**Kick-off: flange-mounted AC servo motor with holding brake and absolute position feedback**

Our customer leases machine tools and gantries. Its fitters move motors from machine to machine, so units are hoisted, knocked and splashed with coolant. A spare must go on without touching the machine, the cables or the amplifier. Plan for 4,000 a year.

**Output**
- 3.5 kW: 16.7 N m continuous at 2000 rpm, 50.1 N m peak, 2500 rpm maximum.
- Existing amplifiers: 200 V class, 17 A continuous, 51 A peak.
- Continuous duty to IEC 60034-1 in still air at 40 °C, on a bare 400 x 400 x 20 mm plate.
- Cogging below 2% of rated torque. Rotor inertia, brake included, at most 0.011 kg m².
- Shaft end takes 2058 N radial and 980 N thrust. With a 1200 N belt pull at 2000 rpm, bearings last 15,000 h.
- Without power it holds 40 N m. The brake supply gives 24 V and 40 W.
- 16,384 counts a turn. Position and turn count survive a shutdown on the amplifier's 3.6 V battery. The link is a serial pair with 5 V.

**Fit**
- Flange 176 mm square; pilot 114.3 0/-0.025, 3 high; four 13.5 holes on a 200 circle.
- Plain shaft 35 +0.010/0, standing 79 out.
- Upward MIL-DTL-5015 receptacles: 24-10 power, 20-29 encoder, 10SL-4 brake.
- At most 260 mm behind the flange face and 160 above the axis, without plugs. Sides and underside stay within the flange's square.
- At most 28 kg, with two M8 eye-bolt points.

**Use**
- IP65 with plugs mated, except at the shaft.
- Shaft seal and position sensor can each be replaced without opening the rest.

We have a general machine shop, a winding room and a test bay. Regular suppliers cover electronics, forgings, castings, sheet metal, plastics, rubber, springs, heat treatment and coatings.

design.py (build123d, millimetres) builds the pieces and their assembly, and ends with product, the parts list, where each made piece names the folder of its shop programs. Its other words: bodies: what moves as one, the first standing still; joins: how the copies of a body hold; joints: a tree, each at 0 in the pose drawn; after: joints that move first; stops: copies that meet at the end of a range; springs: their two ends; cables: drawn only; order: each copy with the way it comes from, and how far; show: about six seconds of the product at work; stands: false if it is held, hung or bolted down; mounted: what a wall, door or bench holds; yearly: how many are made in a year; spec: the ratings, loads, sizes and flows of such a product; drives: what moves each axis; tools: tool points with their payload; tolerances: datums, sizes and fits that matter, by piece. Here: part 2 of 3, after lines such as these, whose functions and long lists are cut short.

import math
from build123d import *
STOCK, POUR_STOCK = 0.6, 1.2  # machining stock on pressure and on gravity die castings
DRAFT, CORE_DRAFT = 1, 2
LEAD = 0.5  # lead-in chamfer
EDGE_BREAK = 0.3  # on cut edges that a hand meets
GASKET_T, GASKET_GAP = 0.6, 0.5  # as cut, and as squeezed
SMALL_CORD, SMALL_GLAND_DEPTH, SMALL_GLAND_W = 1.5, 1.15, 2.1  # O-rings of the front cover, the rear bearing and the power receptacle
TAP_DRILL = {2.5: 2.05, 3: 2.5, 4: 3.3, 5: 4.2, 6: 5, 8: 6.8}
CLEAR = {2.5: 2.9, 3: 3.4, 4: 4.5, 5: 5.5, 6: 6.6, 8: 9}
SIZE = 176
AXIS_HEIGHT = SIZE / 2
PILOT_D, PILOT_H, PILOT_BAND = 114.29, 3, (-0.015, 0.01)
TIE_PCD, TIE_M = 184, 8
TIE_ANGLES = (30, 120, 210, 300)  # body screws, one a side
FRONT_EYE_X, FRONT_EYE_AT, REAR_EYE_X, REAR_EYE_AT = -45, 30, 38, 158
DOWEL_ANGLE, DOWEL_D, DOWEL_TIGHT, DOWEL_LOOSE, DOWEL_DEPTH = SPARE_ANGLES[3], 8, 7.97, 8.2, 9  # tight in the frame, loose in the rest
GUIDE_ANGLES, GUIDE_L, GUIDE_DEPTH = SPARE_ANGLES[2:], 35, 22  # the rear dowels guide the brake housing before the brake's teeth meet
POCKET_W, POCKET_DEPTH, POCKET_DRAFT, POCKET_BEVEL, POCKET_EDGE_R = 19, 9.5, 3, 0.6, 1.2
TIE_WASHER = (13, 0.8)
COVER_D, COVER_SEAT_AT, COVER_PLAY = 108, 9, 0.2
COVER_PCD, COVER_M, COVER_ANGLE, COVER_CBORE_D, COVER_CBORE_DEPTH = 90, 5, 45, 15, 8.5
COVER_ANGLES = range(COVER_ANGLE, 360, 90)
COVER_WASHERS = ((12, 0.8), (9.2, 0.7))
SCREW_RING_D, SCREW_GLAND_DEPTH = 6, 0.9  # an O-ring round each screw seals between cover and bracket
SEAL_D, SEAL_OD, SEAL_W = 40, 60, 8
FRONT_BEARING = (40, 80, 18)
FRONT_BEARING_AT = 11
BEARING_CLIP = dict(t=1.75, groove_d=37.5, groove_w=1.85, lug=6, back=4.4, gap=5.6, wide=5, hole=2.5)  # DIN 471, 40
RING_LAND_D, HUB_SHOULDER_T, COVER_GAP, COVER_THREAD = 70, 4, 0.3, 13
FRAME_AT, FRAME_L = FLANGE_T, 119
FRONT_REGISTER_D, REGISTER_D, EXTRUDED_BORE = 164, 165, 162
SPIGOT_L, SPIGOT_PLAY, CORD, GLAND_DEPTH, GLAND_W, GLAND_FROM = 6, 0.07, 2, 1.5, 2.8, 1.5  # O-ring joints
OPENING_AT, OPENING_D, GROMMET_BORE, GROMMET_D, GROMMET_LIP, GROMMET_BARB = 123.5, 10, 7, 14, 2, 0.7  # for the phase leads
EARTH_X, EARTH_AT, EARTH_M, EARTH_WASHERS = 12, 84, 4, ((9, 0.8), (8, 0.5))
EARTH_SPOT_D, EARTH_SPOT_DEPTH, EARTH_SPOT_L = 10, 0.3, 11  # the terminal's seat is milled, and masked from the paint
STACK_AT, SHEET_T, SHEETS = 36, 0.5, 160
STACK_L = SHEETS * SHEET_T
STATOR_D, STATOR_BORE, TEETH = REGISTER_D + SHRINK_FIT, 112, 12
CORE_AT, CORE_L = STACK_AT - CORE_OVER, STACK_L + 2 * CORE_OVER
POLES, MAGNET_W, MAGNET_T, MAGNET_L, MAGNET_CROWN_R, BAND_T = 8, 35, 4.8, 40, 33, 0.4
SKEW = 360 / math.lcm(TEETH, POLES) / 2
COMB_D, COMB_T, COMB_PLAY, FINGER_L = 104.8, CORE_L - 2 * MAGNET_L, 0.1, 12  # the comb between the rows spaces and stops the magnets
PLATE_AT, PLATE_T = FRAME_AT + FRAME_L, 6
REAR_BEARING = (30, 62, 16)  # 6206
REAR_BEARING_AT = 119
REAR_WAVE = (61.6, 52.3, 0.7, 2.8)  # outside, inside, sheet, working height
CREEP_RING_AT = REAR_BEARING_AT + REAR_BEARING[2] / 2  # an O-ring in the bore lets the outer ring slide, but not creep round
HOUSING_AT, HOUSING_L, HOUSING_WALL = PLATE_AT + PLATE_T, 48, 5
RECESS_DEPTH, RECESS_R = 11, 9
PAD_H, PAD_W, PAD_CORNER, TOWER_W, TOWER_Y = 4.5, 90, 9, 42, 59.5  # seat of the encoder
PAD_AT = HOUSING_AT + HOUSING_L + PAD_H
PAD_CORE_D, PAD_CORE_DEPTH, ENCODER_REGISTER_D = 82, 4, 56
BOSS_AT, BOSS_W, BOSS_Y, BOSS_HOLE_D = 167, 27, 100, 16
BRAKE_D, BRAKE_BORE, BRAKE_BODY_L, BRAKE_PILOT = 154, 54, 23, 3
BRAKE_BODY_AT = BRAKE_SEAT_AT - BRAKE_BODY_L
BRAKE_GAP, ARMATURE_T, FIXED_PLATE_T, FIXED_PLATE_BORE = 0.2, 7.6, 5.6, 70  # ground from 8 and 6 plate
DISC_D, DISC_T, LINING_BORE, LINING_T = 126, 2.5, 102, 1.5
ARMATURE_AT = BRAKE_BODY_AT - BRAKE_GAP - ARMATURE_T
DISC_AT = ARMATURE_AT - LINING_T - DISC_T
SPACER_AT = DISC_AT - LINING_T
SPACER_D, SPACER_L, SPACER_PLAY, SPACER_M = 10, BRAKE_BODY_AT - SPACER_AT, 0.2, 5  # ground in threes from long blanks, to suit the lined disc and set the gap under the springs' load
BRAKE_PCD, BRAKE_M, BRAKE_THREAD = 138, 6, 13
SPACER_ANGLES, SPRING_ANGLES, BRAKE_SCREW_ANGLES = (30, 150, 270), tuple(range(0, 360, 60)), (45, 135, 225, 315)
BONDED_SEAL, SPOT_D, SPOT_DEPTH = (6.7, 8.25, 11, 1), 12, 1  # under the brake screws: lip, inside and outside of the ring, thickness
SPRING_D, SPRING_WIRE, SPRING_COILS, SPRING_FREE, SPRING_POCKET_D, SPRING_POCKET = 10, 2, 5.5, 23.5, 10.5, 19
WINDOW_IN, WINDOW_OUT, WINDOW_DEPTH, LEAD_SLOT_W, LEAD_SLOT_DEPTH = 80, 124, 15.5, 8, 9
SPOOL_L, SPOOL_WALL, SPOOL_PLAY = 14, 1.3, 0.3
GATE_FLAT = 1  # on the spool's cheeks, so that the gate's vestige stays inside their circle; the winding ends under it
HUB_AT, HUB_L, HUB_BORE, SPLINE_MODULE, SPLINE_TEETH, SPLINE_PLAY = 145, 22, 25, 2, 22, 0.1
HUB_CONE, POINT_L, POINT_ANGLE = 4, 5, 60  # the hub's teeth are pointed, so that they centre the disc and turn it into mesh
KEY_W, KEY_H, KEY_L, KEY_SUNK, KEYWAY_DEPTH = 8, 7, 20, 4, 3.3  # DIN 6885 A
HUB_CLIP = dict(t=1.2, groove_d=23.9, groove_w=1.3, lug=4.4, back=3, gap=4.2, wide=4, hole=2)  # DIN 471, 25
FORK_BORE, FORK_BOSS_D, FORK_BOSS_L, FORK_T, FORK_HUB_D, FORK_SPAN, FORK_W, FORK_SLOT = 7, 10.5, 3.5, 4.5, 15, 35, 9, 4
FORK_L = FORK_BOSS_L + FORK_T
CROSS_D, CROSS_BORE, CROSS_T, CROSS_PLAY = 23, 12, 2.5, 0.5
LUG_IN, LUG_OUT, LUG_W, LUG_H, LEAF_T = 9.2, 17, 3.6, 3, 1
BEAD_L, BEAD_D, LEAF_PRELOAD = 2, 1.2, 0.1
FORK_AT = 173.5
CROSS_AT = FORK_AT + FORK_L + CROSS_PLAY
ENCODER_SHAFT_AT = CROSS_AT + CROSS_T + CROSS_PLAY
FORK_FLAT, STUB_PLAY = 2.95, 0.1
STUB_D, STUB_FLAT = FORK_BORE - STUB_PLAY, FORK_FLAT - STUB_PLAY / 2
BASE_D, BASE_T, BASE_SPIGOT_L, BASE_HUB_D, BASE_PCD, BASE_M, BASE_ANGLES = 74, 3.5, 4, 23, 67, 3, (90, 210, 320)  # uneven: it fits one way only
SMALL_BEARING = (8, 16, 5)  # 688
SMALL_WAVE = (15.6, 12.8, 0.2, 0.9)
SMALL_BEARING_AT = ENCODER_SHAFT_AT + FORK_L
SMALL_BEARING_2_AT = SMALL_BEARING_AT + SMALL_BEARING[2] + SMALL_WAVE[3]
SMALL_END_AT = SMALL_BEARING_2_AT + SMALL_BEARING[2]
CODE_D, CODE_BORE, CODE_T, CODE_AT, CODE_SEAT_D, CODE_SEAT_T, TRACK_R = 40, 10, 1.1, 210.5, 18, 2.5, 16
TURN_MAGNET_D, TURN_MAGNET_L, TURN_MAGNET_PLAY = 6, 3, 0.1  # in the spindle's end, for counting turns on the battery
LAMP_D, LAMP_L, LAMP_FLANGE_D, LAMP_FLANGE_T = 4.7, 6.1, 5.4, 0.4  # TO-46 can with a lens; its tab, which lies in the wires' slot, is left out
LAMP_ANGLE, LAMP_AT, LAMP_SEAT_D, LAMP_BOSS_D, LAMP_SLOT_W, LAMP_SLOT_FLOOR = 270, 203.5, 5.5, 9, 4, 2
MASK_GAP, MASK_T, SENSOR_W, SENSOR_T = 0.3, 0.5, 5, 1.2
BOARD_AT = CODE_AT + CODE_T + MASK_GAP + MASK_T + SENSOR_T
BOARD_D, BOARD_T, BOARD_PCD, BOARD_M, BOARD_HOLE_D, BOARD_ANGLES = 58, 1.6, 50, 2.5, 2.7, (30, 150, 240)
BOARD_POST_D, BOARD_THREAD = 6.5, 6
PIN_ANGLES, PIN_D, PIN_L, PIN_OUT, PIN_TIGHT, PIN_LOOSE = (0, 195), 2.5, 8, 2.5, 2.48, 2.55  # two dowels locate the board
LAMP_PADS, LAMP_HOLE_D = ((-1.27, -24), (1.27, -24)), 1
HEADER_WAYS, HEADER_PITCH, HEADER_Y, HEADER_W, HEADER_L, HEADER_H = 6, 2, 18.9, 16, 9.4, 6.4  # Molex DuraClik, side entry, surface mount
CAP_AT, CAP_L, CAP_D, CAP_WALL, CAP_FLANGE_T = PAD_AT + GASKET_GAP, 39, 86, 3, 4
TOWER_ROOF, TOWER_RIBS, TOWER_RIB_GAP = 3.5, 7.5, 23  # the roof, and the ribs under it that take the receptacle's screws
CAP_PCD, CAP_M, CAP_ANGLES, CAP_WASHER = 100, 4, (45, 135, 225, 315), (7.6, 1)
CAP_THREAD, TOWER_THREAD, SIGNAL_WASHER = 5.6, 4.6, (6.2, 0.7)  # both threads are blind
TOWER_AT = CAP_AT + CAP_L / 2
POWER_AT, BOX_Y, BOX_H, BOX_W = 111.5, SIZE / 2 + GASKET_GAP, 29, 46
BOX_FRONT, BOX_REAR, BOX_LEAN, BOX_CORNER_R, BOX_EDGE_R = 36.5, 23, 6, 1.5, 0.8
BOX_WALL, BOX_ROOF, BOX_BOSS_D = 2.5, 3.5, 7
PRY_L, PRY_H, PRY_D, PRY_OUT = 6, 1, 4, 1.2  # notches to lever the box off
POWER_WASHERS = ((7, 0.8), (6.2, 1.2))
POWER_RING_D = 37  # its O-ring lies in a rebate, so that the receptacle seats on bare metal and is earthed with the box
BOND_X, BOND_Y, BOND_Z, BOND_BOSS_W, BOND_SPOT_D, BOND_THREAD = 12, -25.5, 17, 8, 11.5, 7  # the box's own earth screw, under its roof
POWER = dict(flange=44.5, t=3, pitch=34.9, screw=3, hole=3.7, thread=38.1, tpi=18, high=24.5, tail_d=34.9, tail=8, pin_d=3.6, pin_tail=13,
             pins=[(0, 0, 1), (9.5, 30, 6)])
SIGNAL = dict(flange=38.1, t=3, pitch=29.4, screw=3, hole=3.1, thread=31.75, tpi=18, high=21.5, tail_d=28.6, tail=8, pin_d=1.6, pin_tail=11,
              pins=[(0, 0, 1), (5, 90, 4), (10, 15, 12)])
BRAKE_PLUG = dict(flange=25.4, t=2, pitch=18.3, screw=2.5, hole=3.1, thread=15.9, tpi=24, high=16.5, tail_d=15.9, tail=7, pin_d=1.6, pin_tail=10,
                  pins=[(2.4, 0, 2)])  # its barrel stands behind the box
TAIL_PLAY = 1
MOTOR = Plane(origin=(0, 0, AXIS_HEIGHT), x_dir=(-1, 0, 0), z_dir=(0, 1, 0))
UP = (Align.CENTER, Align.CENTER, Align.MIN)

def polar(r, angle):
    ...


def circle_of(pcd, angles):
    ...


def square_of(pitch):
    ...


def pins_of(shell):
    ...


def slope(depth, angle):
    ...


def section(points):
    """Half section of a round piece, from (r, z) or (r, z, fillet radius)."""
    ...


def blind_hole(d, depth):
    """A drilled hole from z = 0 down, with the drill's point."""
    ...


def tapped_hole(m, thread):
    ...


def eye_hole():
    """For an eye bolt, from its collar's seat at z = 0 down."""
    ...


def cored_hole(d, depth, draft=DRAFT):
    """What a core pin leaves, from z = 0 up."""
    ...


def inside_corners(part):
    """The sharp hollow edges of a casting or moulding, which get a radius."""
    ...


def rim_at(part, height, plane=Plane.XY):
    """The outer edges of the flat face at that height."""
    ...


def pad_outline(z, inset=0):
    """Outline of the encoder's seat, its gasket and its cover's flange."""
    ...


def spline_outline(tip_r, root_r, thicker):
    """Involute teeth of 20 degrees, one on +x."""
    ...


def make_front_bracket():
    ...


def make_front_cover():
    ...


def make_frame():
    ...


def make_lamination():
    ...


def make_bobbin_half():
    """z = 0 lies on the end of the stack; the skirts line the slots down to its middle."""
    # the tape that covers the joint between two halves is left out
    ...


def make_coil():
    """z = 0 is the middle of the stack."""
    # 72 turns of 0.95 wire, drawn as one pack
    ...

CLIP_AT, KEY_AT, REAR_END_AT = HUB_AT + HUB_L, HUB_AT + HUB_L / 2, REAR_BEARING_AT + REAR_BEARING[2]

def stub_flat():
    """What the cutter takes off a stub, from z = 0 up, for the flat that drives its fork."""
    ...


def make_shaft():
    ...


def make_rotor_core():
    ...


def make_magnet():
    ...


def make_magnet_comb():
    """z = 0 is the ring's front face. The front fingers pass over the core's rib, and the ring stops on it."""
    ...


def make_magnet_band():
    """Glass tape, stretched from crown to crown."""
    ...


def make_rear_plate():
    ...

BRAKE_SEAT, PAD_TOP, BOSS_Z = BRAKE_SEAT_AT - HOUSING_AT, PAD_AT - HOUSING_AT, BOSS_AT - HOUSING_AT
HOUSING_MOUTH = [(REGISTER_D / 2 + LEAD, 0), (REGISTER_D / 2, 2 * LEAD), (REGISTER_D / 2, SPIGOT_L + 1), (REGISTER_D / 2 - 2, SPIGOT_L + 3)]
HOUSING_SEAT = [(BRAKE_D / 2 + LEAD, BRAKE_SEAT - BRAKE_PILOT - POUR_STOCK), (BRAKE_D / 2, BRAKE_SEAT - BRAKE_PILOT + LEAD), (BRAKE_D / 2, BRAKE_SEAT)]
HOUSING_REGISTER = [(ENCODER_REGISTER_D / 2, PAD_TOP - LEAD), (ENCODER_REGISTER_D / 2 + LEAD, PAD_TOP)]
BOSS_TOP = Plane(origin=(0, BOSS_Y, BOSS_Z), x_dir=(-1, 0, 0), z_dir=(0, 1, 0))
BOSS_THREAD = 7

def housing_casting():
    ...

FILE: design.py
def make_brake_housing():
    far, inside = SIZE, ENCODER_REGISTER_D / 2
    with BuildPart() as housing:
        add(housing_casting())
        revolve(section([(far, 0), *HOUSING_MOUTH, (HOUSING_SEAT[0][0], SPIGOT_L + 3), *HOUSING_SEAT, (inside, BRAKE_SEAT), *HOUSING_REGISTER, (far, PAD_TOP)]),
                mode=Mode.INTERSECT)
        with Locations(*circle_of(TIE_PCD, TIE_ANGLES)):
            Hole(CLEAR[TIE_M] / 2)
        with Locations(*[Location(place + (0,), (180, 0, 0)) for place in circle_of(TIE_PCD, GUIDE_ANGLES)]):
            add(blind_hole(DOWEL_LOOSE, GUIDE_DEPTH), mode=Mode.SUBTRACT)
        for d, places in ((CLEAR[BRAKE_M], circle_of(BRAKE_PCD, BRAKE_SCREW_ANGLES)), (BASE_M, circle_of(BASE_PCD, BASE_ANGLES))):
            with Locations(*places):
                Hole(d / 2)
        with Locations(*[place + (PAD_TOP,) for place in circle_of(CAP_PCD, CAP_ANGLES)]):
            add(tapped_hole(CAP_M, CAP_THREAD), mode=Mode.SUBTRACT)
        with Locations(*[place + (HOUSING_L - SPOT_DEPTH,) for place in circle_of(BRAKE_PCD, BRAKE_SCREW_ANGLES)]):
            Cylinder(SPOT_D / 2, PAD_H, align=UP, mode=Mode.SUBTRACT)
        with Locations(BOSS_TOP):
            Box(4 * BOSS_W, 2 * BOSS_W, 2 * POUR_STOCK, align=UP, mode=Mode.SUBTRACT)
            with Locations((REAR_EYE_X, REAR_EYE_AT - BOSS_AT)):
                add(eye_hole(), mode=Mode.SUBTRACT)
            with Locations(*square_of(BRAKE_PLUG["pitch"])):
                add(tapped_hole(BRAKE_PLUG["screw"], BOSS_THREAD), mode=Mode.SUBTRACT)
        tops = [edge for face in housing.faces().filter_by(BOSS_TOP) for edge in face.outer_wire().edges() if edge.center().Y > BOSS_Y - 0.01]
        chamfer([*rim_at(housing.part, 0), *rim_at(housing.part, PAD_TOP), *tops], EDGE_BREAK)
    return housing.part


# ---------------------------------------------------------------- Brake (each from its front face)
BRAKE_R = BRAKE_D / 2 - 0.05
BODY_OUTSIDE = [(BRAKE_R - 2 * LEAD, 0), (BRAKE_R - LEAD, LEAD), (BRAKE_R - LEAD, BRAKE_BODY_L / 2), (BRAKE_R, BRAKE_BODY_L / 2 + LEAD),
                (BRAKE_R, BRAKE_BODY_L - 1), (BRAKE_R - 1, BRAKE_BODY_L)]  # the rear half is the pilot
SPACER_THREAD = 13
COUNTERSINK_D = 11.2  # ISO 10642, M5
LEAD_ANGLE = 90


def make_brake_body():
    with BuildPart() as body:
        revolve(section([(BRAKE_BORE / 2, 1), (BRAKE_BORE / 2 + 1, 0), *BODY_OUTSIDE, (BRAKE_BORE / 2, BRAKE_BODY_L)]))
        with BuildSketch():
            Circle(WINDOW_OUT / 2)
            Circle(WINDOW_IN / 2, mode=Mode.SUBTRACT)
        extrude(amount=WINDOW_DEPTH, mode=Mode.SUBTRACT)
        with PolarLocations(BRAKE_PCD / 2, 1, LEAD_ANGLE):
            Box(BRAKE_D / 2 - WINDOW_OUT / 2 + LEAD_SLOT_W, LEAD_SLOT_W, LEAD_SLOT_DEPTH, align=UP, mode=Mode.SUBTRACT)
        with Locations(*circle_of(BRAKE_PCD, SPRING_ANGLES)):
            Cylinder(SPRING_POCKET_D / 2, SPRING_POCKET, align=UP, mode=Mode.SUBTRACT)
        with Locations(*[Location(place + (0,), (180, 0, 0)) for place in circle_of(BRAKE_PCD, SPACER_ANGLES)]):
            add(tapped_hole(SPACER_M, SPACER_THREAD), mode=Mode.SUBTRACT)
        with Locations(*[place + (BRAKE_BODY_L,) for place in circle_of(BRAKE_PCD, BRAKE_SCREW_ANGLES)]):
            add(tapped_hole(BRAKE_M, BRAKE_THREAD), mode=Mode.SUBTRACT)
    return body.part


SPOOL_IN_R, SPOOL_OUT_R = WINDOW_IN / 2 + SPOOL_PLAY, WINDOW_OUT / 2 - SPOOL_PLAY
SPOOL_TAPER, WINDING_R = 0.35, SPOOL_OUT_R - GATE_FLAT
SPOOL_AT = BRAKE_BODY_AT + WINDOW_DEPTH - SPOOL_L
WINDING = [(SPOOL_IN_R + SPOOL_WALL + SPOOL_TAPER, SPOOL_WALL + SPOOL_TAPER, 0.6), (SPOOL_OUT_R, SPOOL_WALL),
           (SPOOL_OUT_R, SPOOL_L - SPOOL_WALL), (SPOOL_IN_R + SPOOL_WALL + SPOOL_TAPER, SPOOL_L - SPOOL_WALL - SPOOL_TAPER, 0.6)]


def make_brake_spool():
    with BuildPart() as spool:
        revolve(section([(SPOOL_IN_R + SPOOL_TAPER, 0), (SPOOL_OUT_R, 0), *WINDING[1::-1], *WINDING[:1:-1], (SPOOL_OUT_R, SPOOL_L), (SPOOL_IN_R, SPOOL_L)]))
        split(bisect_by=Plane.XZ.offset(WINDING_R), keep=Keep.BOTTOM)
    return spool.part


def make_brake_coil():
    # 645 turns of 0.52 wire, 17 ohms, drawn as one pack
    with BuildPart() as coil:
        revolve(section(WINDING))
        Cylinder(WINDING_R, SPOOL_L, align=UP, mode=Mode.INTERSECT)
    return coil.part


def make_potting():
    # the resin fills the whole window round the coil; only its top layer is drawn
    with BuildPart() as resin:
        with BuildSketch():
            Circle(WINDOW_OUT / 2)
            Circle(WINDOW_IN / 2, mode=Mode.SUBTRACT)
        extrude(amount=1)
    return resin.part


def make_armature():
    with BuildPart() as armature:
        with BuildSketch():
            Circle(BRAKE_D / 2)
            Circle(BRAKE_BORE / 2, mode=Mode.SUBTRACT)
        extrude(amount=ARMATURE_T)
        with Locations(*circle_of(BRAKE_PCD, SPACER_ANGLES)):
            Hole((SPACER_D + SPACER_PLAY) / 2)
    return armature.part


def make_fixed_plate():
    with BuildPart() as plate:
        with BuildSketch():
            Circle(BRAKE_D / 2)
            Circle(FIXED_PLATE_BORE / 2, mode=Mode.SUBTRACT)
        extrude(amount=FIXED_PLATE_T)
        with Locations(*[Location(place + (0,), (180, 0, 0)) for place in circle_of(BRAKE_PCD, SPACER_ANGLES)]):
            CounterSinkHole(CLEAR[SPACER_M] / 2, COUNTERSINK_D / 2, counter_sink_angle=90)
    return plate.part


def make_brake_spacer():
    with BuildPart() as spacer:
        Cylinder(SPACER_D / 2, SPACER_L, align=UP)
        chamfer(spacer.edges().sort_by(Axis.Z)[-1], 0.3)
        Hole(CLEAR[SPACER_M] / 2)
    return spacer.part


def make_brake_spring():
    with BuildPart() as spring:
        Cylinder(SPRING_D / 2, SPRING_POCKET + BRAKE_GAP, align=UP)
        Hole(SPRING_D / 2 - SPRING_WIRE)
    return spring.part


SPLINE_R = SPLINE_MODULE * SPLINE_TEETH / 2
HUB_TIP_R, DISC_TIP_R = SPLINE_R + SPLINE_MODULE, SPLINE_R - 0.75 * SPLINE_MODULE


def make_brake_disc():
    with BuildPart() as disc:
        with BuildSketch():
            Circle(DISC_D / 2)
            add(spline_outline(SPLINE_R + 1.2 * SPLINE_MODULE, DISC_TIP_R, SPLINE_PLAY), mode=Mode.SUBTRACT)
        extrude(amount=DISC_T)
    return disc.part


def make_brake_lining():
    with BuildPart() as lining:
        Cylinder(DISC_D / 2, LINING_T, align=UP)
        Hole(LINING_BORE / 2)
    return lining.part


def tooth_pointer():
    """What a pointed cutter takes from the end of a tooth gap on +x, below z = 0."""
    half = slope(POINT_L, POINT_ANGLE / 2)
    with BuildPart() as cut:
        with BuildSketch(Plane.YZ.offset(DISC_TIP_R)):
            Polygon((0, -POINT_L), (half, 0), (-half, 0), align=None)
        extrude(amount=HUB_TIP_R - DISC_TIP_R + 1)
        with Locations((DISC_TIP_R, 0, -POINT_L)):
            Cone(0, half, POINT_L, align=UP)
    return cut.part


def make_brake_hub():
    tip = HUB_TIP_R
    with BuildPart() as hub:
        extrude(spline_outline(tip, SPLINE_R - 1.25 * SPLINE_MODULE, 0), amount=HUB_L, dir=(0, 0, 1))
        revolve(section([(HUB_BORE / 2 + LEAD, 0), (tip + 1, 0), (tip + 1, HUB_L - HUB_CONE - 1), (tip - HUB_CONE, HUB_L), (HUB_BORE / 2, HUB_L),
                         (HUB_BORE / 2, LEAD)]), mode=Mode.INTERSECT)
        with Locations((0, 0, HUB_L)):
            with PolarLocations(0, SPLINE_TEETH, 180 / SPLINE_TEETH):
                add(tooth_pointer(), mode=Mode.SUBTRACT)
        Box(HUB_BORE / 2 + KEYWAY_DEPTH, KEY_W, HUB_L, align=(Align.MIN, Align.CENTER, Align.MIN), mode=Mode.SUBTRACT)
    return hub.part


# ---------------------------------------------------------------- Coupling and encoder
def fork_bore():
    with BuildSketch() as bore:
        Circle(FORK_BORE / 2)
        split(bisect_by=Plane.YZ.offset(FORK_FLAT), keep=Keep.BOTTOM)
    return bore.sketch


def make_coupling_fork():
    with BuildPart() as fork:
        Cylinder(FORK_BOSS_D / 2, FORK_BOSS_L, align=UP)
        with BuildSketch(Plane.XY.offset(FORK_BOSS_L)):
            RectangleRounded(FORK_SPAN, FORK_W, 1)
            Circle(FORK_HUB_D / 2)
            with PolarLocations(FORK_SPAN / 2, 2):
                SlotOverall(FORK_SPAN - FORK_HUB_D - 2, FORK_SLOT, mode=Mode.SUBTRACT)
        extrude(amount=FORK_T)
        extrude(fork_bore(), amount=FORK_L, dir=(0, 0, 1), mode=Mode.SUBTRACT)
    return fork.part


def make_coupling_cross():
    with BuildSketch() as lug:
        with Locations((LUG_OUT, 0)):
            SlotOverall(2 * (LUG_OUT - LUG_IN), LUG_W)
            SlotOverall(2 * LUG_OUT - CROSS_D + LEAF_T, LUG_W - 2 * LEAF_T, mode=Mode.SUBTRACT)
        with Locations(*[(LUG_OUT, side * ((FORK_SLOT - BEAD_D) / 2 + LEAF_PRELOAD)) for side in (-1, 1)]):
            SlotOverall(2 * BEAD_L, BEAD_D)
        split(bisect_by=Plane.YZ.offset(LUG_OUT), keep=Keep.BOTTOM)
    with BuildPart() as cross:
        Cylinder(CROSS_D / 2, CROSS_T, align=UP)
        Hole(CROSS_BORE / 2)
        for z, angle in ((-LUG_H, 0), (CROSS_T, 90)):
            with BuildSketch(Plane.XY.offset(z)):
                with PolarLocations(0, 2, angle):
                    add(lug.sketch)
            extrude(amount=LUG_H)
        tips = cross.faces().filter_by(Plane.XY).group_by(Axis.Z)
        chamfer([edge for tip in tips[0] + tips[-1] for edge in tip.edges()], 0.2)
    return cross.part


SMALL_SEAT_R, CODE_SPIGOT_R = SMALL_BEARING[0] / 2 - 0.01, CODE_BORE / 2 - 0.05
ENCODER_SHAFT = [(r, at - ENCODER_SHAFT_AT) for r, at in (
    (STUB_D / 2 - LEAD, ENCODER_SHAFT_AT), (STUB_D / 2, ENCODER_SHAFT_AT + LEAD), (STUB_D / 2, SMALL_BEARING_AT), (SMALL_SEAT_R - 0.2, SMALL_BEARING_AT),
    (SMALL_SEAT_R, SMALL_BEARING_AT + 0.4), (SMALL_SEAT_R, SMALL_END_AT), (CODE_BORE / 2, SMALL_END_AT), (CODE_BORE / 2, CODE_AT - CODE_SEAT_T),
    (CODE_SEAT_D / 2, CODE_AT - CODE_SEAT_T), (CODE_SEAT_D / 2, CODE_AT), (CODE_SPIGOT_R, CODE_AT), (CODE_SPIGOT_R, CODE_AT + CODE_T - 0.3),
    (CODE_SPIGOT_R - 0.3, CODE_AT + CODE_T))]


def make_encoder_shaft():
    with BuildPart() as shaft:
        revolve(section([(0, 0), *ENCODER_SHAFT, (0, ENCODER_SHAFT[-1][1])]))
        add(stub_flat(), mode=Mode.SUBTRACT)
        with Locations((0, 0, ENCODER_SHAFT[-1][1])):
            Hole((TURN_MAGNET_D + TURN_MAGNET_PLAY) / 2, TURN_MAGNET_L)
    return shaft.part


BASE_HUB_END, BASE_LIP, POST_TOP, LAMP_SEAT = (at - PAD_AT for at in (SMALL_END_AT, SMALL_BEARING_AT, BOARD_AT, LAMP_AT))
BASE_SPIGOT_R, BASE_BORE_R, LAMP_BOSS_TOP = ENCODER_REGISTER_D / 2 - 0.04, SMALL_BEARING[1] / 2 + 0.015, LAMP_SEAT + LAMP_L - 1
BASE_SPIGOT = [(BASE_SPIGOT_R - LEAD, -BASE_SPIGOT_L), (BASE_SPIGOT_R, LEAD - BASE_SPIGOT_L), (BASE_SPIGOT_R, 0)]
BASE_BORE = [(BASE_BORE_R - 1, -BASE_SPIGOT_L), (BASE_BORE_R - 1, BASE_LIP), (BASE_BORE_R, BASE_LIP), (BASE_BORE_R, BASE_HUB_END - 0.3),
             (BASE_BORE_R + 0.3, BASE_HUB_END)]


def encoder_base_casting():
    front, hub_r, ring_r = -BASE_SPIGOT_L - STOCK, BASE_HUB_D / 2, BASE_SPIGOT_R - 3
    bore_r = BASE_BORE_R - STOCK
    with BuildPart() as casting:
        revolve(section([(bore_r - 1.1, front), (hub_r, front), (hub_r + 0.2, 0, 1), (ring_r - 0.2, 0, 1), (ring_r, front), (BASE_SPIGOT_R + STOCK - 0.1, front),
                         (BASE_SPIGOT_R + STOCK + 0.1, -STOCK), (BASE_D / 2, -STOCK), (BASE_D / 2 - 0.15, BASE_T), (hub_r + 0.2, BASE_T, 1), (hub_r, BASE_HUB_END),
                         (bore_r + 0.2, BASE_HUB_END), (bore_r - 0.2, BASE_LIP + STOCK), (bore_r - 1, BASE_LIP + STOCK)]))
        with Locations(*[place + (BASE_T,) for place in circle_of(BOARD_PCD, BOARD_ANGLES + PIN_ANGLES)]):
            add(cored_hole(BOARD_POST_D + 1, POST_TOP + STOCK - BASE_T, CORE_DRAFT))
        with Locations((*polar(TRACK_R, LAMP_ANGLE), BASE_T - 1)):
            add(cored_hole(LAMP_BOSS_D + 1, LAMP_BOSS_TOP - BASE_T + 1, CORE_DRAFT))
    return casting.part


def make_encoder_base():
    with BuildPart() as base:
        add(encoder_base_casting())
        revolve(section([*BASE_SPIGOT, (BASE_D, 0), (BASE_D, POST_TOP), (BASE_BORE[-1][0], POST_TOP), *BASE_BORE[::-1]]), mode=Mode.INTERSECT)
        with Locations(*circle_of(BASE_PCD, BASE_ANGLES)):
            Hole(CLEAR[BASE_M] / 2)
        with Locations(*[place + (POST_TOP,) for place in circle_of(BOARD_PCD, BOARD_ANGLES)]):
            add(tapped_hole(BOARD_M, BOARD_THREAD), mode=Mode.SUBTRACT)
        with Locations(*[place + (POST_TOP,) for place in circle_of(BOARD_PCD, PIN_ANGLES)]):
            add(blind_hole(PIN_TIGHT, PIN_L - PIN_OUT + 1), mode=Mode.SUBTRACT)
        with PolarLocations(TRACK_R, 1, LAMP_ANGLE):
            with Locations((0, 0, LAMP_SEAT)):
                Cylinder(LAMP_SEAT_D / 2, LAMP_L, align=UP, mode=Mode.SUBTRACT)
        with BuildSketch(Plane.XY.offset(LAMP_SLOT_FLOOR)):  # way out for the lamp's wires
            with PolarLocations(TRACK_R + LAMP_BOSS_D / 2, 1, LAMP_ANGLE):
                SlotCenterToCenter(LAMP_BOSS_D, LAMP_SLOT_W)
        extrude(amount=LAMP_BOSS_TOP, mode=Mode.SUBTRACT)
    return base.part


HEADER_PINS = [(((HEADER_WAYS - 1) / 2 - k) * HEADER_PITCH, HEADER_Y) for k in range(HEADER_WAYS)]


def make_encoder_board():
    with BuildPart() as board:
        Cylinder(BOARD_D / 2, BOARD_T, align=UP)
        with Locations(*circle_of(BOARD_PCD, BOARD_ANGLES)):
            Hole(BOARD_HOLE_D / 2)
        with Locations(*circle_of(BOARD_PCD, PIN_ANGLES)):
            Hole(PIN_LOOSE / 2)
        with Locations(*LAMP_PADS):
            Hole(LAMP_HOLE_D / 2)
    return board.part


TOWER_TOP = Plane(origin=(0, TOWER_Y, CAP_L / 2), x_dir=(-1, 0, 0), z_dir=(0, 1, 0))


def cap_outline(z, wall=0):
    """Round cup with the connector's tower on top."""
    with BuildSketch(Plane.XY.offset(z)) as outline:
        Circle(CAP_D / 2 - wall)
        Rectangle(TOWER_W - 2 * wall, TOWER_Y - TOWER_RIBS if wall else TOWER_Y + 1, align=(Align.CENTER, Align.MIN))
        Rectangle(TOWER_RIB_GAP, TOWER_Y - TOWER_ROOF, align=(Align.CENTER, Align.MIN))
        fillet(outline.vertices(), 1.9 if wall else 2.5)
    return outline.sketch


def encoder_cover_casting():
    with BuildPart() as room:
        extrude(cap_outline(-STOCK, CAP_WALL), amount=CAP_L - CAP_WALL + STOCK, taper=1.5)
        fillet(room.faces().sort_by(Axis.Z)[-1].edges(), 1)
    with BuildPart() as casting:
        extrude(cap_outline(-STOCK), amount=CAP_L + STOCK, taper=DRAFT)
        fillet(casting.faces().sort_by(Axis.Z)[-1].edges(), 1)
        extrude(pad_outline(-STOCK, -0.2), amount=CAP_FLANGE_T + STOCK, taper=CORE_DRAFT)
        fillet(inside_corners(casting.part), 0.6)
        add(room.part, mode=Mode.SUBTRACT)
    return casting.part


def make_encoder_cover():
    with BuildPart() as cover:
        add(encoder_cover_casting())
        split(bisect_by=Plane.XY)
        split(bisect_by=TOWER_TOP, keep=Keep.BOTTOM)
        with Locations(*circle_of(CAP_PCD, CAP_ANGLES)):
            Hole(CLEAR[CAP_M] / 2)
        with Locations(TOWER_TOP):
            Hole(SIGNAL["tail_d"] / 2 + TAIL_PLAY / 2, TOWER_RIBS + 2)
            with Locations(*square_of(SIGNAL["pitch"])):
                add(tapped_hole(SIGNAL["screw"], TOWER_THREAD), mode=Mode.SUBTRACT)
    return cover.part


# ---------------------------------------------------------------- Connector box (z up from its foot, y to the rear, about the receptacle)
POWER_REBATE_D = POWER_RING_D + 2 * SMALL_CORD + 0.4

PRY_SLOTS = [(0, -BOX_FRONT - PRY_OUT, 0), *[(side * (BOX_W / 2 + PRY_OUT), -POWER["pitch"] / 2, 90) for side in (-1, 1)]]


def box_block(wall, top):
    """The sides are drafted; the front leans back in an arc. wall shrinks it to the room inside."""
    def front(z):
        return wall - BOX_FRONT + BOX_LEAN * (0.2 * z / BOX_H + 0.8 * (z / BOX_H)**2), z

    half, rear = BOX_W / 2 - wall, BOX_REAR - wall
    with BuildPart() as block:
        with BuildSketch(Plane.YZ):
            with BuildLine():
                ThreePointArc(front(-STOCK), front(top / 2), front(top))
                Polyline(front(top), (rear - slope(top, DRAFT), top), (rear + slope(STOCK, DRAFT), -STOCK), front(-STOCK))
            make_face()
        extrude(amount=BOX_W, both=True)
        with BuildSketch(Plane.XZ):
            with Locations((0, -STOCK)):
                Trapezoid(2 * (half + slope(STOCK, DRAFT)), top + STOCK, 90 - DRAFT, align=(Align.CENTER, Align.MIN))
        extrude(amount=BOX_W, both=True, mode=Mode.INTERSECT)
        fillet(block.edges().filter_by(lambda edge: edge.bounding_box().size.Z > top / 2), BOX_CORNER_R)
        fillet(block.faces().sort_by(Axis.Z)[-1].edges(), BOX_EDGE_R)
    return block.part


def box_casting():
    ceiling = BOX_H - BOX_ROOF
    with BuildPart() as room:
        add(box_block(BOX_WALL, ceiling))
        with BuildSketch(Plane.XY.offset(-STOCK)):  # bosses for the long screws, tied to the walls
            for x, y in square_of(POWER["pitch"]):
                with Locations((x + math.copysign(BOX_BOSS_D / 2, x), y + (BOX_BOSS_D / 2 if y > 0 else 0))):
                    RectangleRounded(2 * BOX_BOSS_D - 1, (2 if y > 0 else 1) * BOX_BOSS_D - 1, BOX_BOSS_D / 2 - 0.6)
        extrude(amount=BOX_H, taper=-1.5, mode=Mode.SUBTRACT)
        with BuildSketch(Plane.XY.offset(BOND_Z - STOCK)):
            with Locations((BOND_X, BOND_Y - BOND_BOSS_W / 2)):
                SlotCenterToCenter(BOND_BOSS_W, BOND_BOSS_W, 90)
        extrude(amount=BOX_H, taper=-1.5, mode=Mode.SUBTRACT)
        with Locations((0, 0, ceiling)):
            add(cored_hole(POWER["tail_d"] + TAIL_PLAY + 0.3, BOX_ROOF, CORE_DRAFT))
    with BuildPart() as casting:
        add(box_block(0, BOX_H))
        add(room.part, mode=Mode.SUBTRACT)
        fillet(inside_corners(casting.part), 0.6)
        with Locations((BOND_X, BOND_Y, BOND_Z - STOCK)):
            add(cored_hole(TAP_DRILL[EARTH_M] - STOCK, BOND_THREAD, 3), mode=Mode.SUBTRACT)
    return casting.part


def make_connector_box():
    with BuildPart() as box:
        add(box_casting())
        split(bisect_by=Plane.XY)
        with Locations(*square_of(POWER["pitch"])):
            Hole(CLEAR[POWER["screw"]] / 2)
        with Locations((0, 0, BOX_H)):
            Hole(POWER_REBATE_D / 2, SMALL_GLAND_DEPTH)
        with BuildSketch(Plane.XY.offset(BOND_Z)):  # the terminal's seat, masked from the paint
            with Locations((BOND_X, BOND_Y)):
                Circle(BOND_SPOT_D / 2)
        extrude(amount=-2 * STOCK, mode=Mode.SUBTRACT)
        with Locations(Location((BOND_X, BOND_Y, BOND_Z), (180, 0, 0))):
            add(tapped_hole(EARTH_M, BOND_THREAD), mode=Mode.SUBTRACT)
        with BuildSketch():
            for x, y, angle in PRY_SLOTS:
                with Locations((x, y)):
                    SlotCenterToCenter(PRY_L, PRY_D, angle)
        extrude(amount=PRY_H, mode=Mode.SUBTRACT)
    return box.part


# ---------------------------------------------------------------- Gaskets
GASKET_WEB = 3.2


def make_box_gasket():
    front = LEAD - BOX_FRONT
    with BuildPart() as gasket:
        with BuildSketch():
            with Locations((0, (front + BOX_REAR - LEAD) / 2)):
                RectangleRounded(BOX_W - 0.4, BOX_REAR - LEAD - front, BOX_CORNER_R)
                RectangleRounded(BOX_W - 0.4 - 2 * GASKET_WEB, BOX_REAR - LEAD - front - 2 * GASKET_WEB, 1, mode=Mode.SUBTRACT)
            with Locations(*square_of(POWER["pitch"])):
                Circle(CLEAR[POWER["screw"]] / 2 + GASKET_WEB)
                Circle(CLEAR[POWER["screw"]] / 2, mode=Mode.SUBTRACT)
        extrude(amount=GASKET_T)
    return gasket.part


def make_cover_gasket():
    with BuildPart() as gasket:
        with BuildSketch():
            add(pad_outline(0))
            add(cap_outline(0, CAP_WALL), mode=Mode.SUBTRACT)
            with Locations(*circle_of(CAP_PCD, CAP_ANGLES)):
                Circle(CLEAR[CAP_M] / 2, mode=Mode.SUBTRACT)
        extrude(amount=GASKET_T)
    return gasket.part


# ---------------------------------------------------------------- Bought parts
def receptacle_flange(shell):
    with BuildSketch() as flange:
        RectangleRounded(shell["flange"], shell["flange"], (shell["flange"] - shell["pitch"]) / 2 - 1)
        with Locations(*square_of(shell["pitch"])):
            Circle(shell["hole"] / 2, mode=Mode.SUBTRACT)
    return flange.sketch


def make_receptacle(shell):
    """Shell and insert; z = 0 under the flange, the mouth up."""
    # the UNEF thread is drawn as rings
    pitch, crest, high, top = 25.4 / shell["tpi"], shell["thread"] / 2, shell["high"], shell["t"]
    root, turns = crest - 0.6 * pitch, int((high - top - 5.5) / pitch)
    first = high - 3 - turns * pitch
    thread = [(r, first + (k + part) * pitch) for k in range(turns) for r, part in ((root, 0), (crest, 0.42), (crest, 0.58))]
    with BuildPart() as receptacle:
        extrude(receptacle_flange(shell), amount=top)
        revolve(section([(0, -shell["tail"]), (shell["tail_d"] / 2, -shell["tail"]), (shell["tail_d"] / 2, top), (crest - 0.2, top), (crest - 0.2, first - LEAD),
                         *thread, (root, high - 3), (root - 0.2, high - 2.5), (root - 0.2, high), (root - 1.6, high), (root - 1.6, top + 3), (0, top + 3)]))
        with Locations((0, root - 1.6, top)):  # the key
            Box(crest / 8, crest / 8, high - top - 1, align=UP)
        with Locations(*pins_of(shell)):
            Hole(shell["pin_d"] / 2)
    return receptacle.part


def make_receptacle_gasket(shell):
    with BuildPart() as gasket:
        extrude(receptacle_flange(shell), amount=GASKET_T)
        Hole(shell["tail_d"] / 2 + 0.2)
    return gasket.part


def make_contact(shell):
    with BuildPart() as pin:
        with Locations((0, 0, -shell["pin_tail"])):
            Cylinder(shell["pin_d"] / 2, shell["pin_tail"] + shell["high"] - 4, align=UP)
        fillet(pin.edges().sort_by(Axis.Z)[-1], 0.4 * shell["pin_d"])
    return pin.part


SOCKET_HEADS = {3: (5.5, 2.5), 4: (7, 3), 5: (8.5, 4), 6: (10, 5), 8: (13, 6)}  # ISO 4762: head, key
PAN_HEADS = {2.5: (5, 2.1), 3: (5.6, 2.4), 4: (8, 3.1)}  # ISO 7045: head, height


def grip(washers):
    return sum(thick for _, thick in washers)


def shank(m, length, washers):
    """From the tip up to the head; captive washers stand on z = 0."""
    points, z = [(0, grip(washers) - length), (m / 2 - 0.1 * m, grip(washers) - length), (m / 2, grip(washers) - length + 0.1 * m), (m / 2, 0)], 0
    for d, thick in washers:
        points += [(d / 2, z), (d / 2, z + thick - 0.2), (d / 2 - 0.4, z + thick)]
        z += thick
    return points


def make_socket_screw(m, length, washers=()):
    (head, key), z = SOCKET_HEADS[m], grip(washers)
    with BuildPart() as screw:
        revolve(section([*shank(m, length, washers), (head / 2, z), (head / 2, z + 0.9 * m), (head / 2 - 0.1 * m, z + m), (0, z + m)]))
        with BuildSketch(Plane.XY.offset(z + m)):
            RegularPolygon(key / 2, 6, major_radius=False)
        extrude(amount=-0.55 * m, mode=Mode.SUBTRACT)
    return screw.part


def make_pan_screw(m, length, washers=()):
    (head, high), z = PAN_HEADS[m], grip(washers)
    with BuildPart() as screw:
        revolve(section([*shank(m, length, washers), (head / 2, z), (head / 2, z + high, 0.55 * high), (0, z + high)]))
        with BuildSketch(Plane.XY.offset(z + high)):
            Rectangle(0.9 * m, 0.2 * m)
            Rectangle(0.2 * m, 0.9 * m)
        extrude(amount=-0.6 * high, mode=Mode.SUBTRACT)
    return screw.part


def make_countersunk_screw(m, length):
    with BuildPart() as screw:
        revolve(section([*shank(m, length, ())[:3], (m / 2, (m - COUNTERSINK_D) / 2), (COUNTERSINK_D / 2, 0), (0, 0)]))
        with BuildSketch():
            RegularPolygon(1.5, 6, major_radius=False)
        extrude(amount=-2, mode=Mode.SUBTRACT)
    return screw.part


def make_dowel(d, length):
    with BuildPart() as dowel:
        Cylinder(d / 2, length, align=UP)
        chamfer(dowel.edges().filter_by(GeomType.CIRCLE), d / 10)
    return dowel.part


BALL_PLAY = 0.02


def ball_row(bearing):
    """Radius of the pitch circle, and of a ball."""
    bore, outside, _ = bearing
    return (bore + outside) / 4, 0.15 * (outside - bore)


def make_inner_ring(bearing, raceway=True):
    (bore, outside, width), (pitch_r, ball_r) = bearing, ball_row(bearing)
    with BuildPart() as ring:
        Cylinder(bore / 2 + 0.16 * (outside - bore), width, align=UP)
        Hole(bore / 2)
        chamfer(ring.edges().filter_by(GeomType.CIRCLE).group_by(SortBy.RADIUS)[0], width / 18)
        if raceway:
            with Locations((0, 0, width / 2)):
                Torus(pitch_r, ball_r + BALL_PLAY, mode=Mode.SUBTRACT)
    return ring.part


def make_outer_ring(bearing, raceway=True):
    # with its seals and its row of balls, which is drawn as one ring
    (bore, outside, width), (pitch_r, ball_r) = bearing, ball_row(bearing)
    inner, land, edge = bore / 2 + 0.16 * (outside - bore) + 0.1, outside / 2 - 0.14 * (outside - bore), width / 18
    with BuildPart() as ring:
        revolve(section([(inner, 0.3), (land, 0.3), (land, 0), (outside / 2 - edge, 0), (outside / 2, edge), (outside / 2, width - edge),
                         (outside / 2 - edge, width), (land, width), (land, width - 0.3), (inner, width - 0.3)]))
        if raceway:
            with Locations((0, 0, width / 2)):
                Cylinder(land, 0.8 * width, mode=Mode.SUBTRACT)
                Torus(pitch_r, ball_r)
    return ring.part


def make_oil_seal():
    """z = 0 is its closed back; the open side with the garter spring faces out of the motor."""
    r, room = SEAL_D / 2, (SEAL_OD - SEAL_D) / 2
    case = [(0.93, 0), (1, 0.1), (1, 0.9), (0.93, 1), (0.76, 1), (0.72, 0.95), (0.72, 0.28)]
    lip = [(0.3, 0.28), (0.25, 0.42), (0.3, 0.56), (0.3, 0.76), (0.36, 0.8), (0.36, 0.88), (0.3, 0.95), (0.23, 0.95), (-0.01, 0.72), (0.2, 0.28), (0.22, 0)]
    with BuildPart() as seal:
        revolve(section([(r + a * room, b * SEAL_W) for a, b in case] + [(r + a * SEAL_W, b * SEAL_W) for a, b in lip]))
        with Locations((0, 0, 0.66 * SEAL_W)):
            Torus(r + 0.34 * SEAL_W, 0.07 * SEAL_W)
    return seal.part


def make_o_ring(bore, cord):
    with BuildPart() as ring:
        Torus((bore + cord) / 2, cord / 2)
    return ring.part


def make_grommet():
    """z = 0 lies on the top of the frame; a tapered barb lets it be pushed in from outside."""
    wall, inner, neck, outer, edge = (SIZE - REGISTER_D) / 2, GROMMET_BORE / 2, OPENING_D / 2, GROMMET_D / 2, 0.4 * GROMMET_LIP
    with BuildPart() as grommet:
        revolve(section([(inner, GROMMET_LIP, edge), (outer, GROMMET_LIP, edge), (outer, 0, edge), (neck, 0), (neck, -wall), (neck + GROMMET_BARB, -wall),
                         (neck - 0.3, -wall - GROMMET_LIP), (inner, -wall - GROMMET_LIP, edge)]))
    return grommet.part


def make_seal_ring():
    _, inside, outside, thick = BONDED_SEAL
    with BuildPart() as ring:
        Cylinder(outside / 2, thick, align=UP)
        Hole(inside / 2)
    return ring.part


def make_seal_lip():
    """Free, it stands out on both sides of its ring."""
    bore, inside, _, thick = BONDED_SEAL
    r, wide, proud = bore / 2, (inside - bore) / 2 - 0.01, 0.15
    side = [(r, 0.3 * thick), (r + wide / 4, -proud), (r + wide / 2, -proud), (r + wide, 0)]
    with BuildPart() as lip:
        revolve(section(side + [(radius, thick - z) for radius, z in side[::-1]]))
    return lip.part


def make_wave_washer(sizes):
    outside, inside, sheet, high = sizes
    wave = (high - sheet) / 2
    rims = [Edge.make_spline([(*polar(d / 2, a), wave + wave * math.cos(math.radians(3 * a))) for a in range(0, 360, 10)], periodic=True)
            for d in (inside, outside)]
    with BuildPart() as washer:
        extrude(Face.make_surface_from_curves(*rims), amount=sheet, dir=(0, 0, 1))
    return washer.part


def make_key():
    with BuildPart() as key:
        with BuildSketch():
            SlotOverall(KEY_L, KEY_W)
        extrude(amount=KEY_H)
        chamfer(key.edges().filter_by(Plane.XY), 0.3)
    return key.part


def make_circlip(sizes):
    inner, lug, back, gap, wide = sizes["groove_d"] / 2, sizes["lug"], sizes["back"], sizes["gap"], sizes["wide"]
    with BuildPart() as clip:
        with BuildSketch():
            with Locations((0, 0.2 * back)):
                Circle(inner + 0.8 * back)
            Rectangle(gap + 2 * wide, inner + lug, align=(Align.CENTER, Align.MAX))
            Circle(inner + lug, mode=Mode.INTERSECT)
            Circle(inner, mode=Mode.SUBTRACT)
            Rectangle(gap, inner + 2 * lug, align=(Align.CENTER, Align.MAX), mode=Mode.SUBTRACT)
            with Locations(*[(way * (gap + wide) / 2, -inner - 0.4 * lug) for way in (-1, 1)]):
                Circle(sizes["hole"] / 2, mode=Mode.SUBTRACT)
        extrude(amount=sizes["t"])
    return clip.part


TERMINAL_W, TERMINAL_T, TERMINAL_HOLE_D, TERMINAL_REACH, BARREL_D, BARREL_BORE, BARREL_L = 8, 1.6, 4.3, 14, 4.2, 2.6, 7


def make_earth_terminal():
    """The wire leaves along +x."""
    barrel = Plane.YZ.offset(TERMINAL_REACH - BARREL_L) * Pos(0, BARREL_D / 2)
    with BuildPart() as terminal:
        with BuildSketch():
            Circle(TERMINAL_W / 2)
            Rectangle(TERMINAL_W / 2, TERMINAL_W, align=(Align.MIN, Align.CENTER))
            Circle(TERMINAL_HOLE_D / 2, mode=Mode.SUBTRACT)
        extrude(amount=TERMINAL_T)
        with BuildSketch(Plane.YZ.offset(TERMINAL_W / 2)):
            RectangleRounded(TERMINAL_W, TERMINAL_T, 0.3, align=(Align.CENTER, Align.MIN))
        with BuildSketch(barrel):
            RectangleRounded(BARREL_D, BARREL_D, BARREL_D / 2 - 0.1)
        loft()
        with Locations(barrel):
            Cylinder(BARREL_D / 2, BARREL_L, align=UP)
            Cylinder(BARREL_BORE / 2, BARREL_L, align=UP, mode=Mode.SUBTRACT)
    return terminal.part


def make_code_disc():
    with BuildPart() as disc:
        Cylinder(CODE_D / 2, CODE_T, align=UP)
        Hole(CODE_BORE / 2)
    return disc.part


def make_lamp():
    with BuildPart() as lamp:
        Cylinder(LAMP_D / 2, LAMP_L, align=UP)
        fillet(lamp.edges().sort_by(Axis.Z)[-1], LAMP_D / 2 - 0.15)
        Cylinder(LAMP_FLANGE_D / 2, LAMP_FLANGE_T, align=UP)
    return lamp.part


def make_turn_magnet():
    with BuildPart() as magnet:
        Cylinder(TURN_MAGNET_D / 2, TURN_MAGNET_L, align=UP)
        chamfer(magnet.edges().filter_by(GeomType.CIRCLE), 0.2)
    return magnet.part


def make_square(thick):
    """The sensor's package, or the mask that covers it."""
    with BuildPart() as square:
        Box(SENSOR_W, SENSOR_W, thick, align=UP)
    return square.part


HEADER_BACK, PLUG_W, PLUG_H, PLUG_OUT, PLUG_GRIP, CONTACT_H = 1.2, 13.4, 3.4, 3, 0.04, 2.4


def make_header():
    """z = 0 on the board, y = 0 at the row of pads, the mouth toward +y."""
    # its solder tails and tabs are left out
    with BuildPart() as header:
        with Locations((0, -HEADER_BACK, 0)):
            Box(HEADER_W, HEADER_L, HEADER_H, align=(Align.CENTER, Align.MIN, Align.MIN))
        with Locations((0, HEADER_BACK, CONTACT_H)):
            Box(PLUG_W, HEADER_L, PLUG_H, align=(Align.CENTER, Align.MIN, Align.CENTER), mode=Mode.SUBTRACT)
            Box(2, HEADER_L, HEADER_H, align=(Align.CENTER, Align.MIN, Align.MIN), mode=Mode.SUBTRACT)
    return header.part


def make_plug():
    long = HEADER_L - 2 * HEADER_BACK + PLUG_OUT
    with BuildPart() as plug:
        with Locations((0, HEADER_BACK, CONTACT_H)):
            Box(PLUG_W + PLUG_GRIP, long, PLUG_H, align=(Align.CENTER, Align.MIN, Align.CENTER))
            Box(2, long, HEADER_H - CONTACT_H, align=(Align.CENTER, Align.MIN, Align.MIN))  # the key
    return plug.part


# ---------------------------------------------------------------- Places in the product
def on_axis(depth, angle=0, r=0):
    """z to the rear."""
    return Location(MOTOR) * Rot(0, 0, angle) * Pos(r, 0, depth)


def forward(depth, angle=0, r=0):
    """z to the front."""
    return on_axis(depth, angle, r) * Rot(180, 0, 0)


def on_top(depth, height, x=0):
    """z up."""
    return Pos(x, depth, AXIS_HEIGHT + height)


TOOTH_ANGLES = [k * 360 / TEETH for k in range(TEETH)]
ROWS = ((CORE_AT, -SKEW / 2), (CORE_AT + MAGNET_L + COMB_T, SKEW / 2))
MAGNET_PLACES = [(at, first + k * 360 / POLES) for at, first in ROWS for k in range(POLES)]
POWER_Y, SIGNAL_Y, BRAKE_PLUG_Y = BOX_Y + BOX_H, TOWER_Y + GASKET_GAP, BOSS_Y + GASKET_GAP
SQUEEZED = (GASKET_T + GASKET_GAP) / 2  # from the upper face of a joint down to the underside of its gasket as cut
GLAND_MIDDLE, SPOT_AT = GLAND_FROM + GLAND_W / 2, HOUSING_AT + HOUSING_L - SPOT_DEPTH
TERMINALS = [on_top(EARTH_AT, SIZE / 2 - EARTH_SPOT_DEPTH, EARTH_X) * Rot(0, 0, 180), on_top(POWER_AT + BOND_Y, BOX_Y + BOND_Z, BOND_X) * Rot(0, 180, 0)]
HEADER = on_axis(BOARD_AT + BOARD_T) * Pos(0, HEADER_Y)

if __name__ == "__main__":
    lamination, bobbin_half, coil, magnet = make_lamination(), make_bobbin_half(), make_coil(), make_magnet()
    lining, spacer, spring, fork = make_brake_lining(), make_brake_spacer(), make_brake_spring(), make_coupling_fork()
    small_inner, small_outer = make_inner_ring(SMALL_BEARING, False), make_outer_ring(SMALL_BEARING, False)
    rear_o_ring, screw_o_ring = make_o_ring(REGISTER_D - 2 * GLAND_DEPTH, CORD), make_o_ring(SCREW_RING_D, SMALL_CORD)
    power_pin, signal_pin, brake_pin = make_contact(POWER), make_contact(SIGNAL), make_contact(BRAKE_PLUG)
    bracket_screw, housing_screw = make_socket_screw(TIE_M, 25, [TIE_WASHER]), make_socket_screw(TIE_M, 60, [TIE_WASHER])
    cover_screw, brake_screw = make_socket_screw(COVER_M, 16, COVER_WASHERS), make_socket_screw(BRAKE_M, 16)
    cap_screw, base_screw, plate_screw = make_socket_screw(CAP_M, 10, [CAP_WASHER]), make_socket_screw(BASE_M, 8), make_countersunk_screw(SPACER_M, 30)
    power_screw, signal_screw = make_pan_screw(POWER["screw"], 38, POWER_WASHERS), make_pan_screw(SIGNAL["screw"], 8, [SIGNAL_WASHER])
    seal_ring, seal_lip, band = make_seal_ring(), make_seal_lip(), make_magnet_band()
    guide_dowel, board_dowel = make_dowel(DOWEL_D, GUIDE_L), make_dowel(PIN_D, PIN_L)
    terminal, earth_screw = make_earth_terminal(), make_pan_screw(EARTH_M, 8, EARTH_WASHERS)
    plug_screw, board_screw = make_pan_screw(BRAKE_PLUG["screw"], 8), make_pan_screw(BOARD_M, 6)
    assembly = Compound(children=[
        on_axis(FRAME_AT) * make_frame(),  # Frame-1
        on_axis(0) * make_front_bracket(),  # Front bracket-1
        on_axis(-PILOT_H) * make_front_cover(),  # Front cover-1
        forward(SEAL_W - PILOT_H) * make_oil_seal(),  # Oil seal-1
        on_axis(COVER_SEAT_AT - SMALL_GLAND_W / 2) * make_o_ring(COVER_D - 2 * SMALL_CORD, SMALL_CORD),  # Cover O-ring-1
        *[on_axis(COVER_SEAT_AT - (COVER_GAP + SCREW_GLAND_DEPTH) / 2, a, COVER_PCD / 2) * screw_o_ring for a in COVER_ANGLES],  # Screw O-ring
        on_axis(FRONT_BEARING_AT - BEARING_CLIP["t"]) * make_circlip(BEARING_CLIP),  # Bearing circlip-1
        on_axis(FRONT_BEARING_AT) * make_inner_ring(FRONT_BEARING),  # Front bearing inner-1
        on_axis(FRONT_BEARING_AT) * make_outer_ring(FRONT_BEARING),  # Front bearing outer-1
        *[forward(COVER_CBORE_DEPTH - PILOT_H, a, COVER_PCD / 2) * cover_screw for a in COVER_ANGLES],  # Cover screw
        *[forward(POCKET_DEPTH, a, TIE_PCD / 2) * bracket_screw for a in TIE_ANGLES],  # Bracket screw
        on_axis(FRAME_AT - DOWEL_DEPTH + 1, DOWEL_ANGLE, TIE_PCD / 2) * make_dowel(DOWEL_D, 16),  # Front dowel-1
        on_axis(FRAME_AT + GLAND_MIDDLE) * make_o_ring(FRONT_REGISTER_D - 2 * GLAND_DEPTH, CORD),  # Front O-ring-1
        *[on_axis(STACK_AT + k * SHEET_T) * lamination for k in range(SHEETS)],  # Lamination
        on_top(OPENING_AT, SIZE / 2) * make_grommet(),  # Grommet-1
        *[forward(STACK_AT, a) * bobbin_half for a in TOOTH_ANGLES],  # Bobbin half
        *[on_axis(STACK_AT + STACK_L, a) * bobbin_half for a in TOOTH_ANGLES],  # Bobbin half
        *[on_axis(STACK_AT + STACK_L / 2, a) * coil for a in TOOTH_ANGLES],  # Stator coil
        on_axis(0) * make_shaft(),  # Shaft-1
        on_axis(CORE_AT) * make_rotor_core(),  # Rotor core-1
        on_axis(CORE_AT + MAGNET_L) * make_magnet_comb(),  # Magnet comb-1
        *[on_axis(at, a) * magnet for at, a in MAGNET_PLACES],  # Magnet
        *[on_axis(at, a) * band for at, a in ROWS],  # Magnet band
        on_axis(REAR_BEARING_AT) * make_inner_ring(REAR_BEARING),  # Rear bearing inner-1
        on_axis(REAR_BEARING_AT) * make_outer_ring(REAR_BEARING),  # Rear bearing outer-1
        on_axis(REAR_END_AT) * make_wave_washer(REAR_WAVE),  # Wave washer-1
        on_axis(PLATE_AT) * make_rear_plate(),  # Rear plate-1
        on_axis(CREEP_RING_AT) * make_o_ring(REAR_BEARING[1], SMALL_CORD),  # Bearing O-ring-1
        *[on_axis(at) * rear_o_ring for at in (PLATE_AT - GLAND_MIDDLE, HOUSING_AT + GLAND_MIDDLE)],  # Rear O-ring
        *[on_axis(PLATE_AT - DOWEL_DEPTH + 1, a, TIE_PCD / 2) * guide_dowel for a in GUIDE_ANGLES],  # Rear dowel
        on_axis(KEY_AT, 0, HUB_BORE / 2 - KEY_SUNK) * Rot(0, 90, 0) * make_key(),  # Hub key-1
        on_axis(HUB_AT) * make_brake_hub(),  # Brake hub-1
        on_axis(CLIP_AT) * make_circlip(HUB_CLIP),  # Hub circlip-1
        on_axis(DISC_AT) * make_brake_disc(),  # Brake disc-1
        *[on_axis(at) * lining for at in (DISC_AT - LINING_T, DISC_AT + DISC_T)],  # Brake lining
        on_axis(SPACER_AT - FIXED_PLATE_T) * make_fixed_plate(),  # Fixed plate-1
        on_axis(ARMATURE_AT) * make_armature(),  # Armature-1
        *[on_axis(SPACER_AT, a, BRAKE_PCD / 2) * spacer for a in SPACER_ANGLES],  # Brake spacer
        *[forward(SPACER_AT - FIXED_PLATE_T, a, BRAKE_PCD / 2) * plate_screw for a in SPACER_ANGLES],  # Plate screw
        *[on_axis(BRAKE_BODY_AT - BRAKE_GAP, a, BRAKE_PCD / 2) * spring for a in SPRING_ANGLES],  # Brake spring
        on_axis(BRAKE_BODY_AT) * make_brake_body(),  # Brake body-1
        on_axis(SPOOL_AT) * make_brake_spool(),  # Brake spool-1
        on_axis(SPOOL_AT) * make_brake_coil(),  # Brake coil-1
        on_axis(SPOOL_AT - 1) * make_potting(),  # Potting-1
        on_axis(HOUSING_AT) * make_brake_housing(),  # Brake housing-1
        *[on_axis(SPOT_AT, a, BRAKE_PCD / 2) * seal_ring for a in BRAKE_SCREW_ANGLES],  # Bonded seal ring
        *[on_axis(SPOT_AT, a, BRAKE_PCD / 2) * seal_lip for a in BRAKE_SCREW_ANGLES],  # Bonded seal lip
        *[on_axis(SPOT_AT + BONDED_SEAL[3], a, BRAKE_PCD / 2) * brake_screw for a in BRAKE_SCREW_ANGLES],  # Brake screw
        *[on_axis(HOUSING_AT + HOUSING_L - RECESS_DEPTH, a, TIE_PCD / 2) * housing_screw for a in TIE_ANGLES],  # Housing screw
        on_axis(FORK_AT) * fork,  # Coupling fork-1
        on_axis(CROSS_AT) * make_coupling_cross(),  # Coupling cross-1
        forward(ENCODER_SHAFT_AT + FORK_L, 90) * fork,  # Coupling fork-2
        on_axis(ENCODER_SHAFT_AT, 90) * make_encoder_shaft(),  # Encoder shaft-1
        *[on_axis(at) * small_inner for at in (SMALL_BEARING_AT, SMALL_BEARING_2_AT)],  # Encoder bearing inner
        *[on_axis(at) * small_outer for at in (SMALL_BEARING_AT, SMALL_BEARING_2_AT)],  # Encoder bearing outer
        on_axis(SMALL_BEARING_AT + SMALL_BEARING[2]) * make_wave_washer(SMALL_WAVE),  # Encoder wave washer-1
        on_axis(PAD_AT) * make_encoder_base(),  # Encoder base-1
        *[on_axis(PAD_AT + BASE_T, a, BASE_PCD / 2) * base_screw for a in BASE_ANGLES],  # Base screw
        *[on_axis(BOARD_AT + PIN_OUT - PIN_L, a, BOARD_PCD / 2) * board_dowel for a in PIN_ANGLES],  # Board dowel
        on_axis(CODE_AT) * make_code_disc(),  # Code disc-1
        on_axis(CODE_AT + CODE_T - TURN_MAGNET_L) * make_turn_magnet(),  # Turn magnet-1
        on_axis(LAMP_AT, LAMP_ANGLE, TRACK_R) * make_lamp(),  # Infrared LED-1
        on_axis(BOARD_AT - SENSOR_T - MASK_T, LAMP_ANGLE, TRACK_R) * make_square(MASK_T),  # Mask-1
        on_axis(BOARD_AT - SENSOR_T, LAMP_ANGLE, TRACK_R) * make_square(SENSOR_T),  # Optical sensor-1
        on_axis(BOARD_AT) * make_encoder_board(),  # Encoder board-1
        *[on_axis(BOARD_AT + BOARD_T, a, BOARD_PCD / 2) * board_screw for a in BOARD_ANGLES],  # Board screw
        HEADER * make_header(),  # Board socket-1
        HEADER * make_plug(),  # Board plug-1
        on_axis(CAP_AT - SQUEEZED) * make_cover_gasket(),  # Cover gasket-1
        on_axis(CAP_AT) * make_encoder_cover(),  # Encoder cover-1
        *[on_axis(CAP_AT + CAP_FLANGE_T, a, CAP_PCD / 2) * cap_screw for a in CAP_ANGLES],  # Encoder cover screw
        on_top(TOWER_AT, SIGNAL_Y - SQUEEZED) * make_receptacle_gasket(SIGNAL),  # Encoder receptacle gasket-1
        on_top(TOWER_AT, SIGNAL_Y) * make_receptacle(SIGNAL),  # Encoder receptacle-1
        *[on_top(TOWER_AT + y, SIGNAL_Y, x) * signal_pin for x, y in pins_of(SIGNAL)],  # Encoder contact
        *[on_top(TOWER_AT + y, SIGNAL_Y + SIGNAL["t"], x) * signal_screw for x, y in square_of(SIGNAL["pitch"])],  # Encoder receptacle screw
        on_top(BOSS_AT, BRAKE_PLUG_Y - SQUEEZED) * make_receptacle_gasket(BRAKE_PLUG),  # Brake receptacle gasket-1
        on_top(BOSS_AT, BRAKE_PLUG_Y) * make_receptacle(BRAKE_PLUG),  # Brake receptacle-1
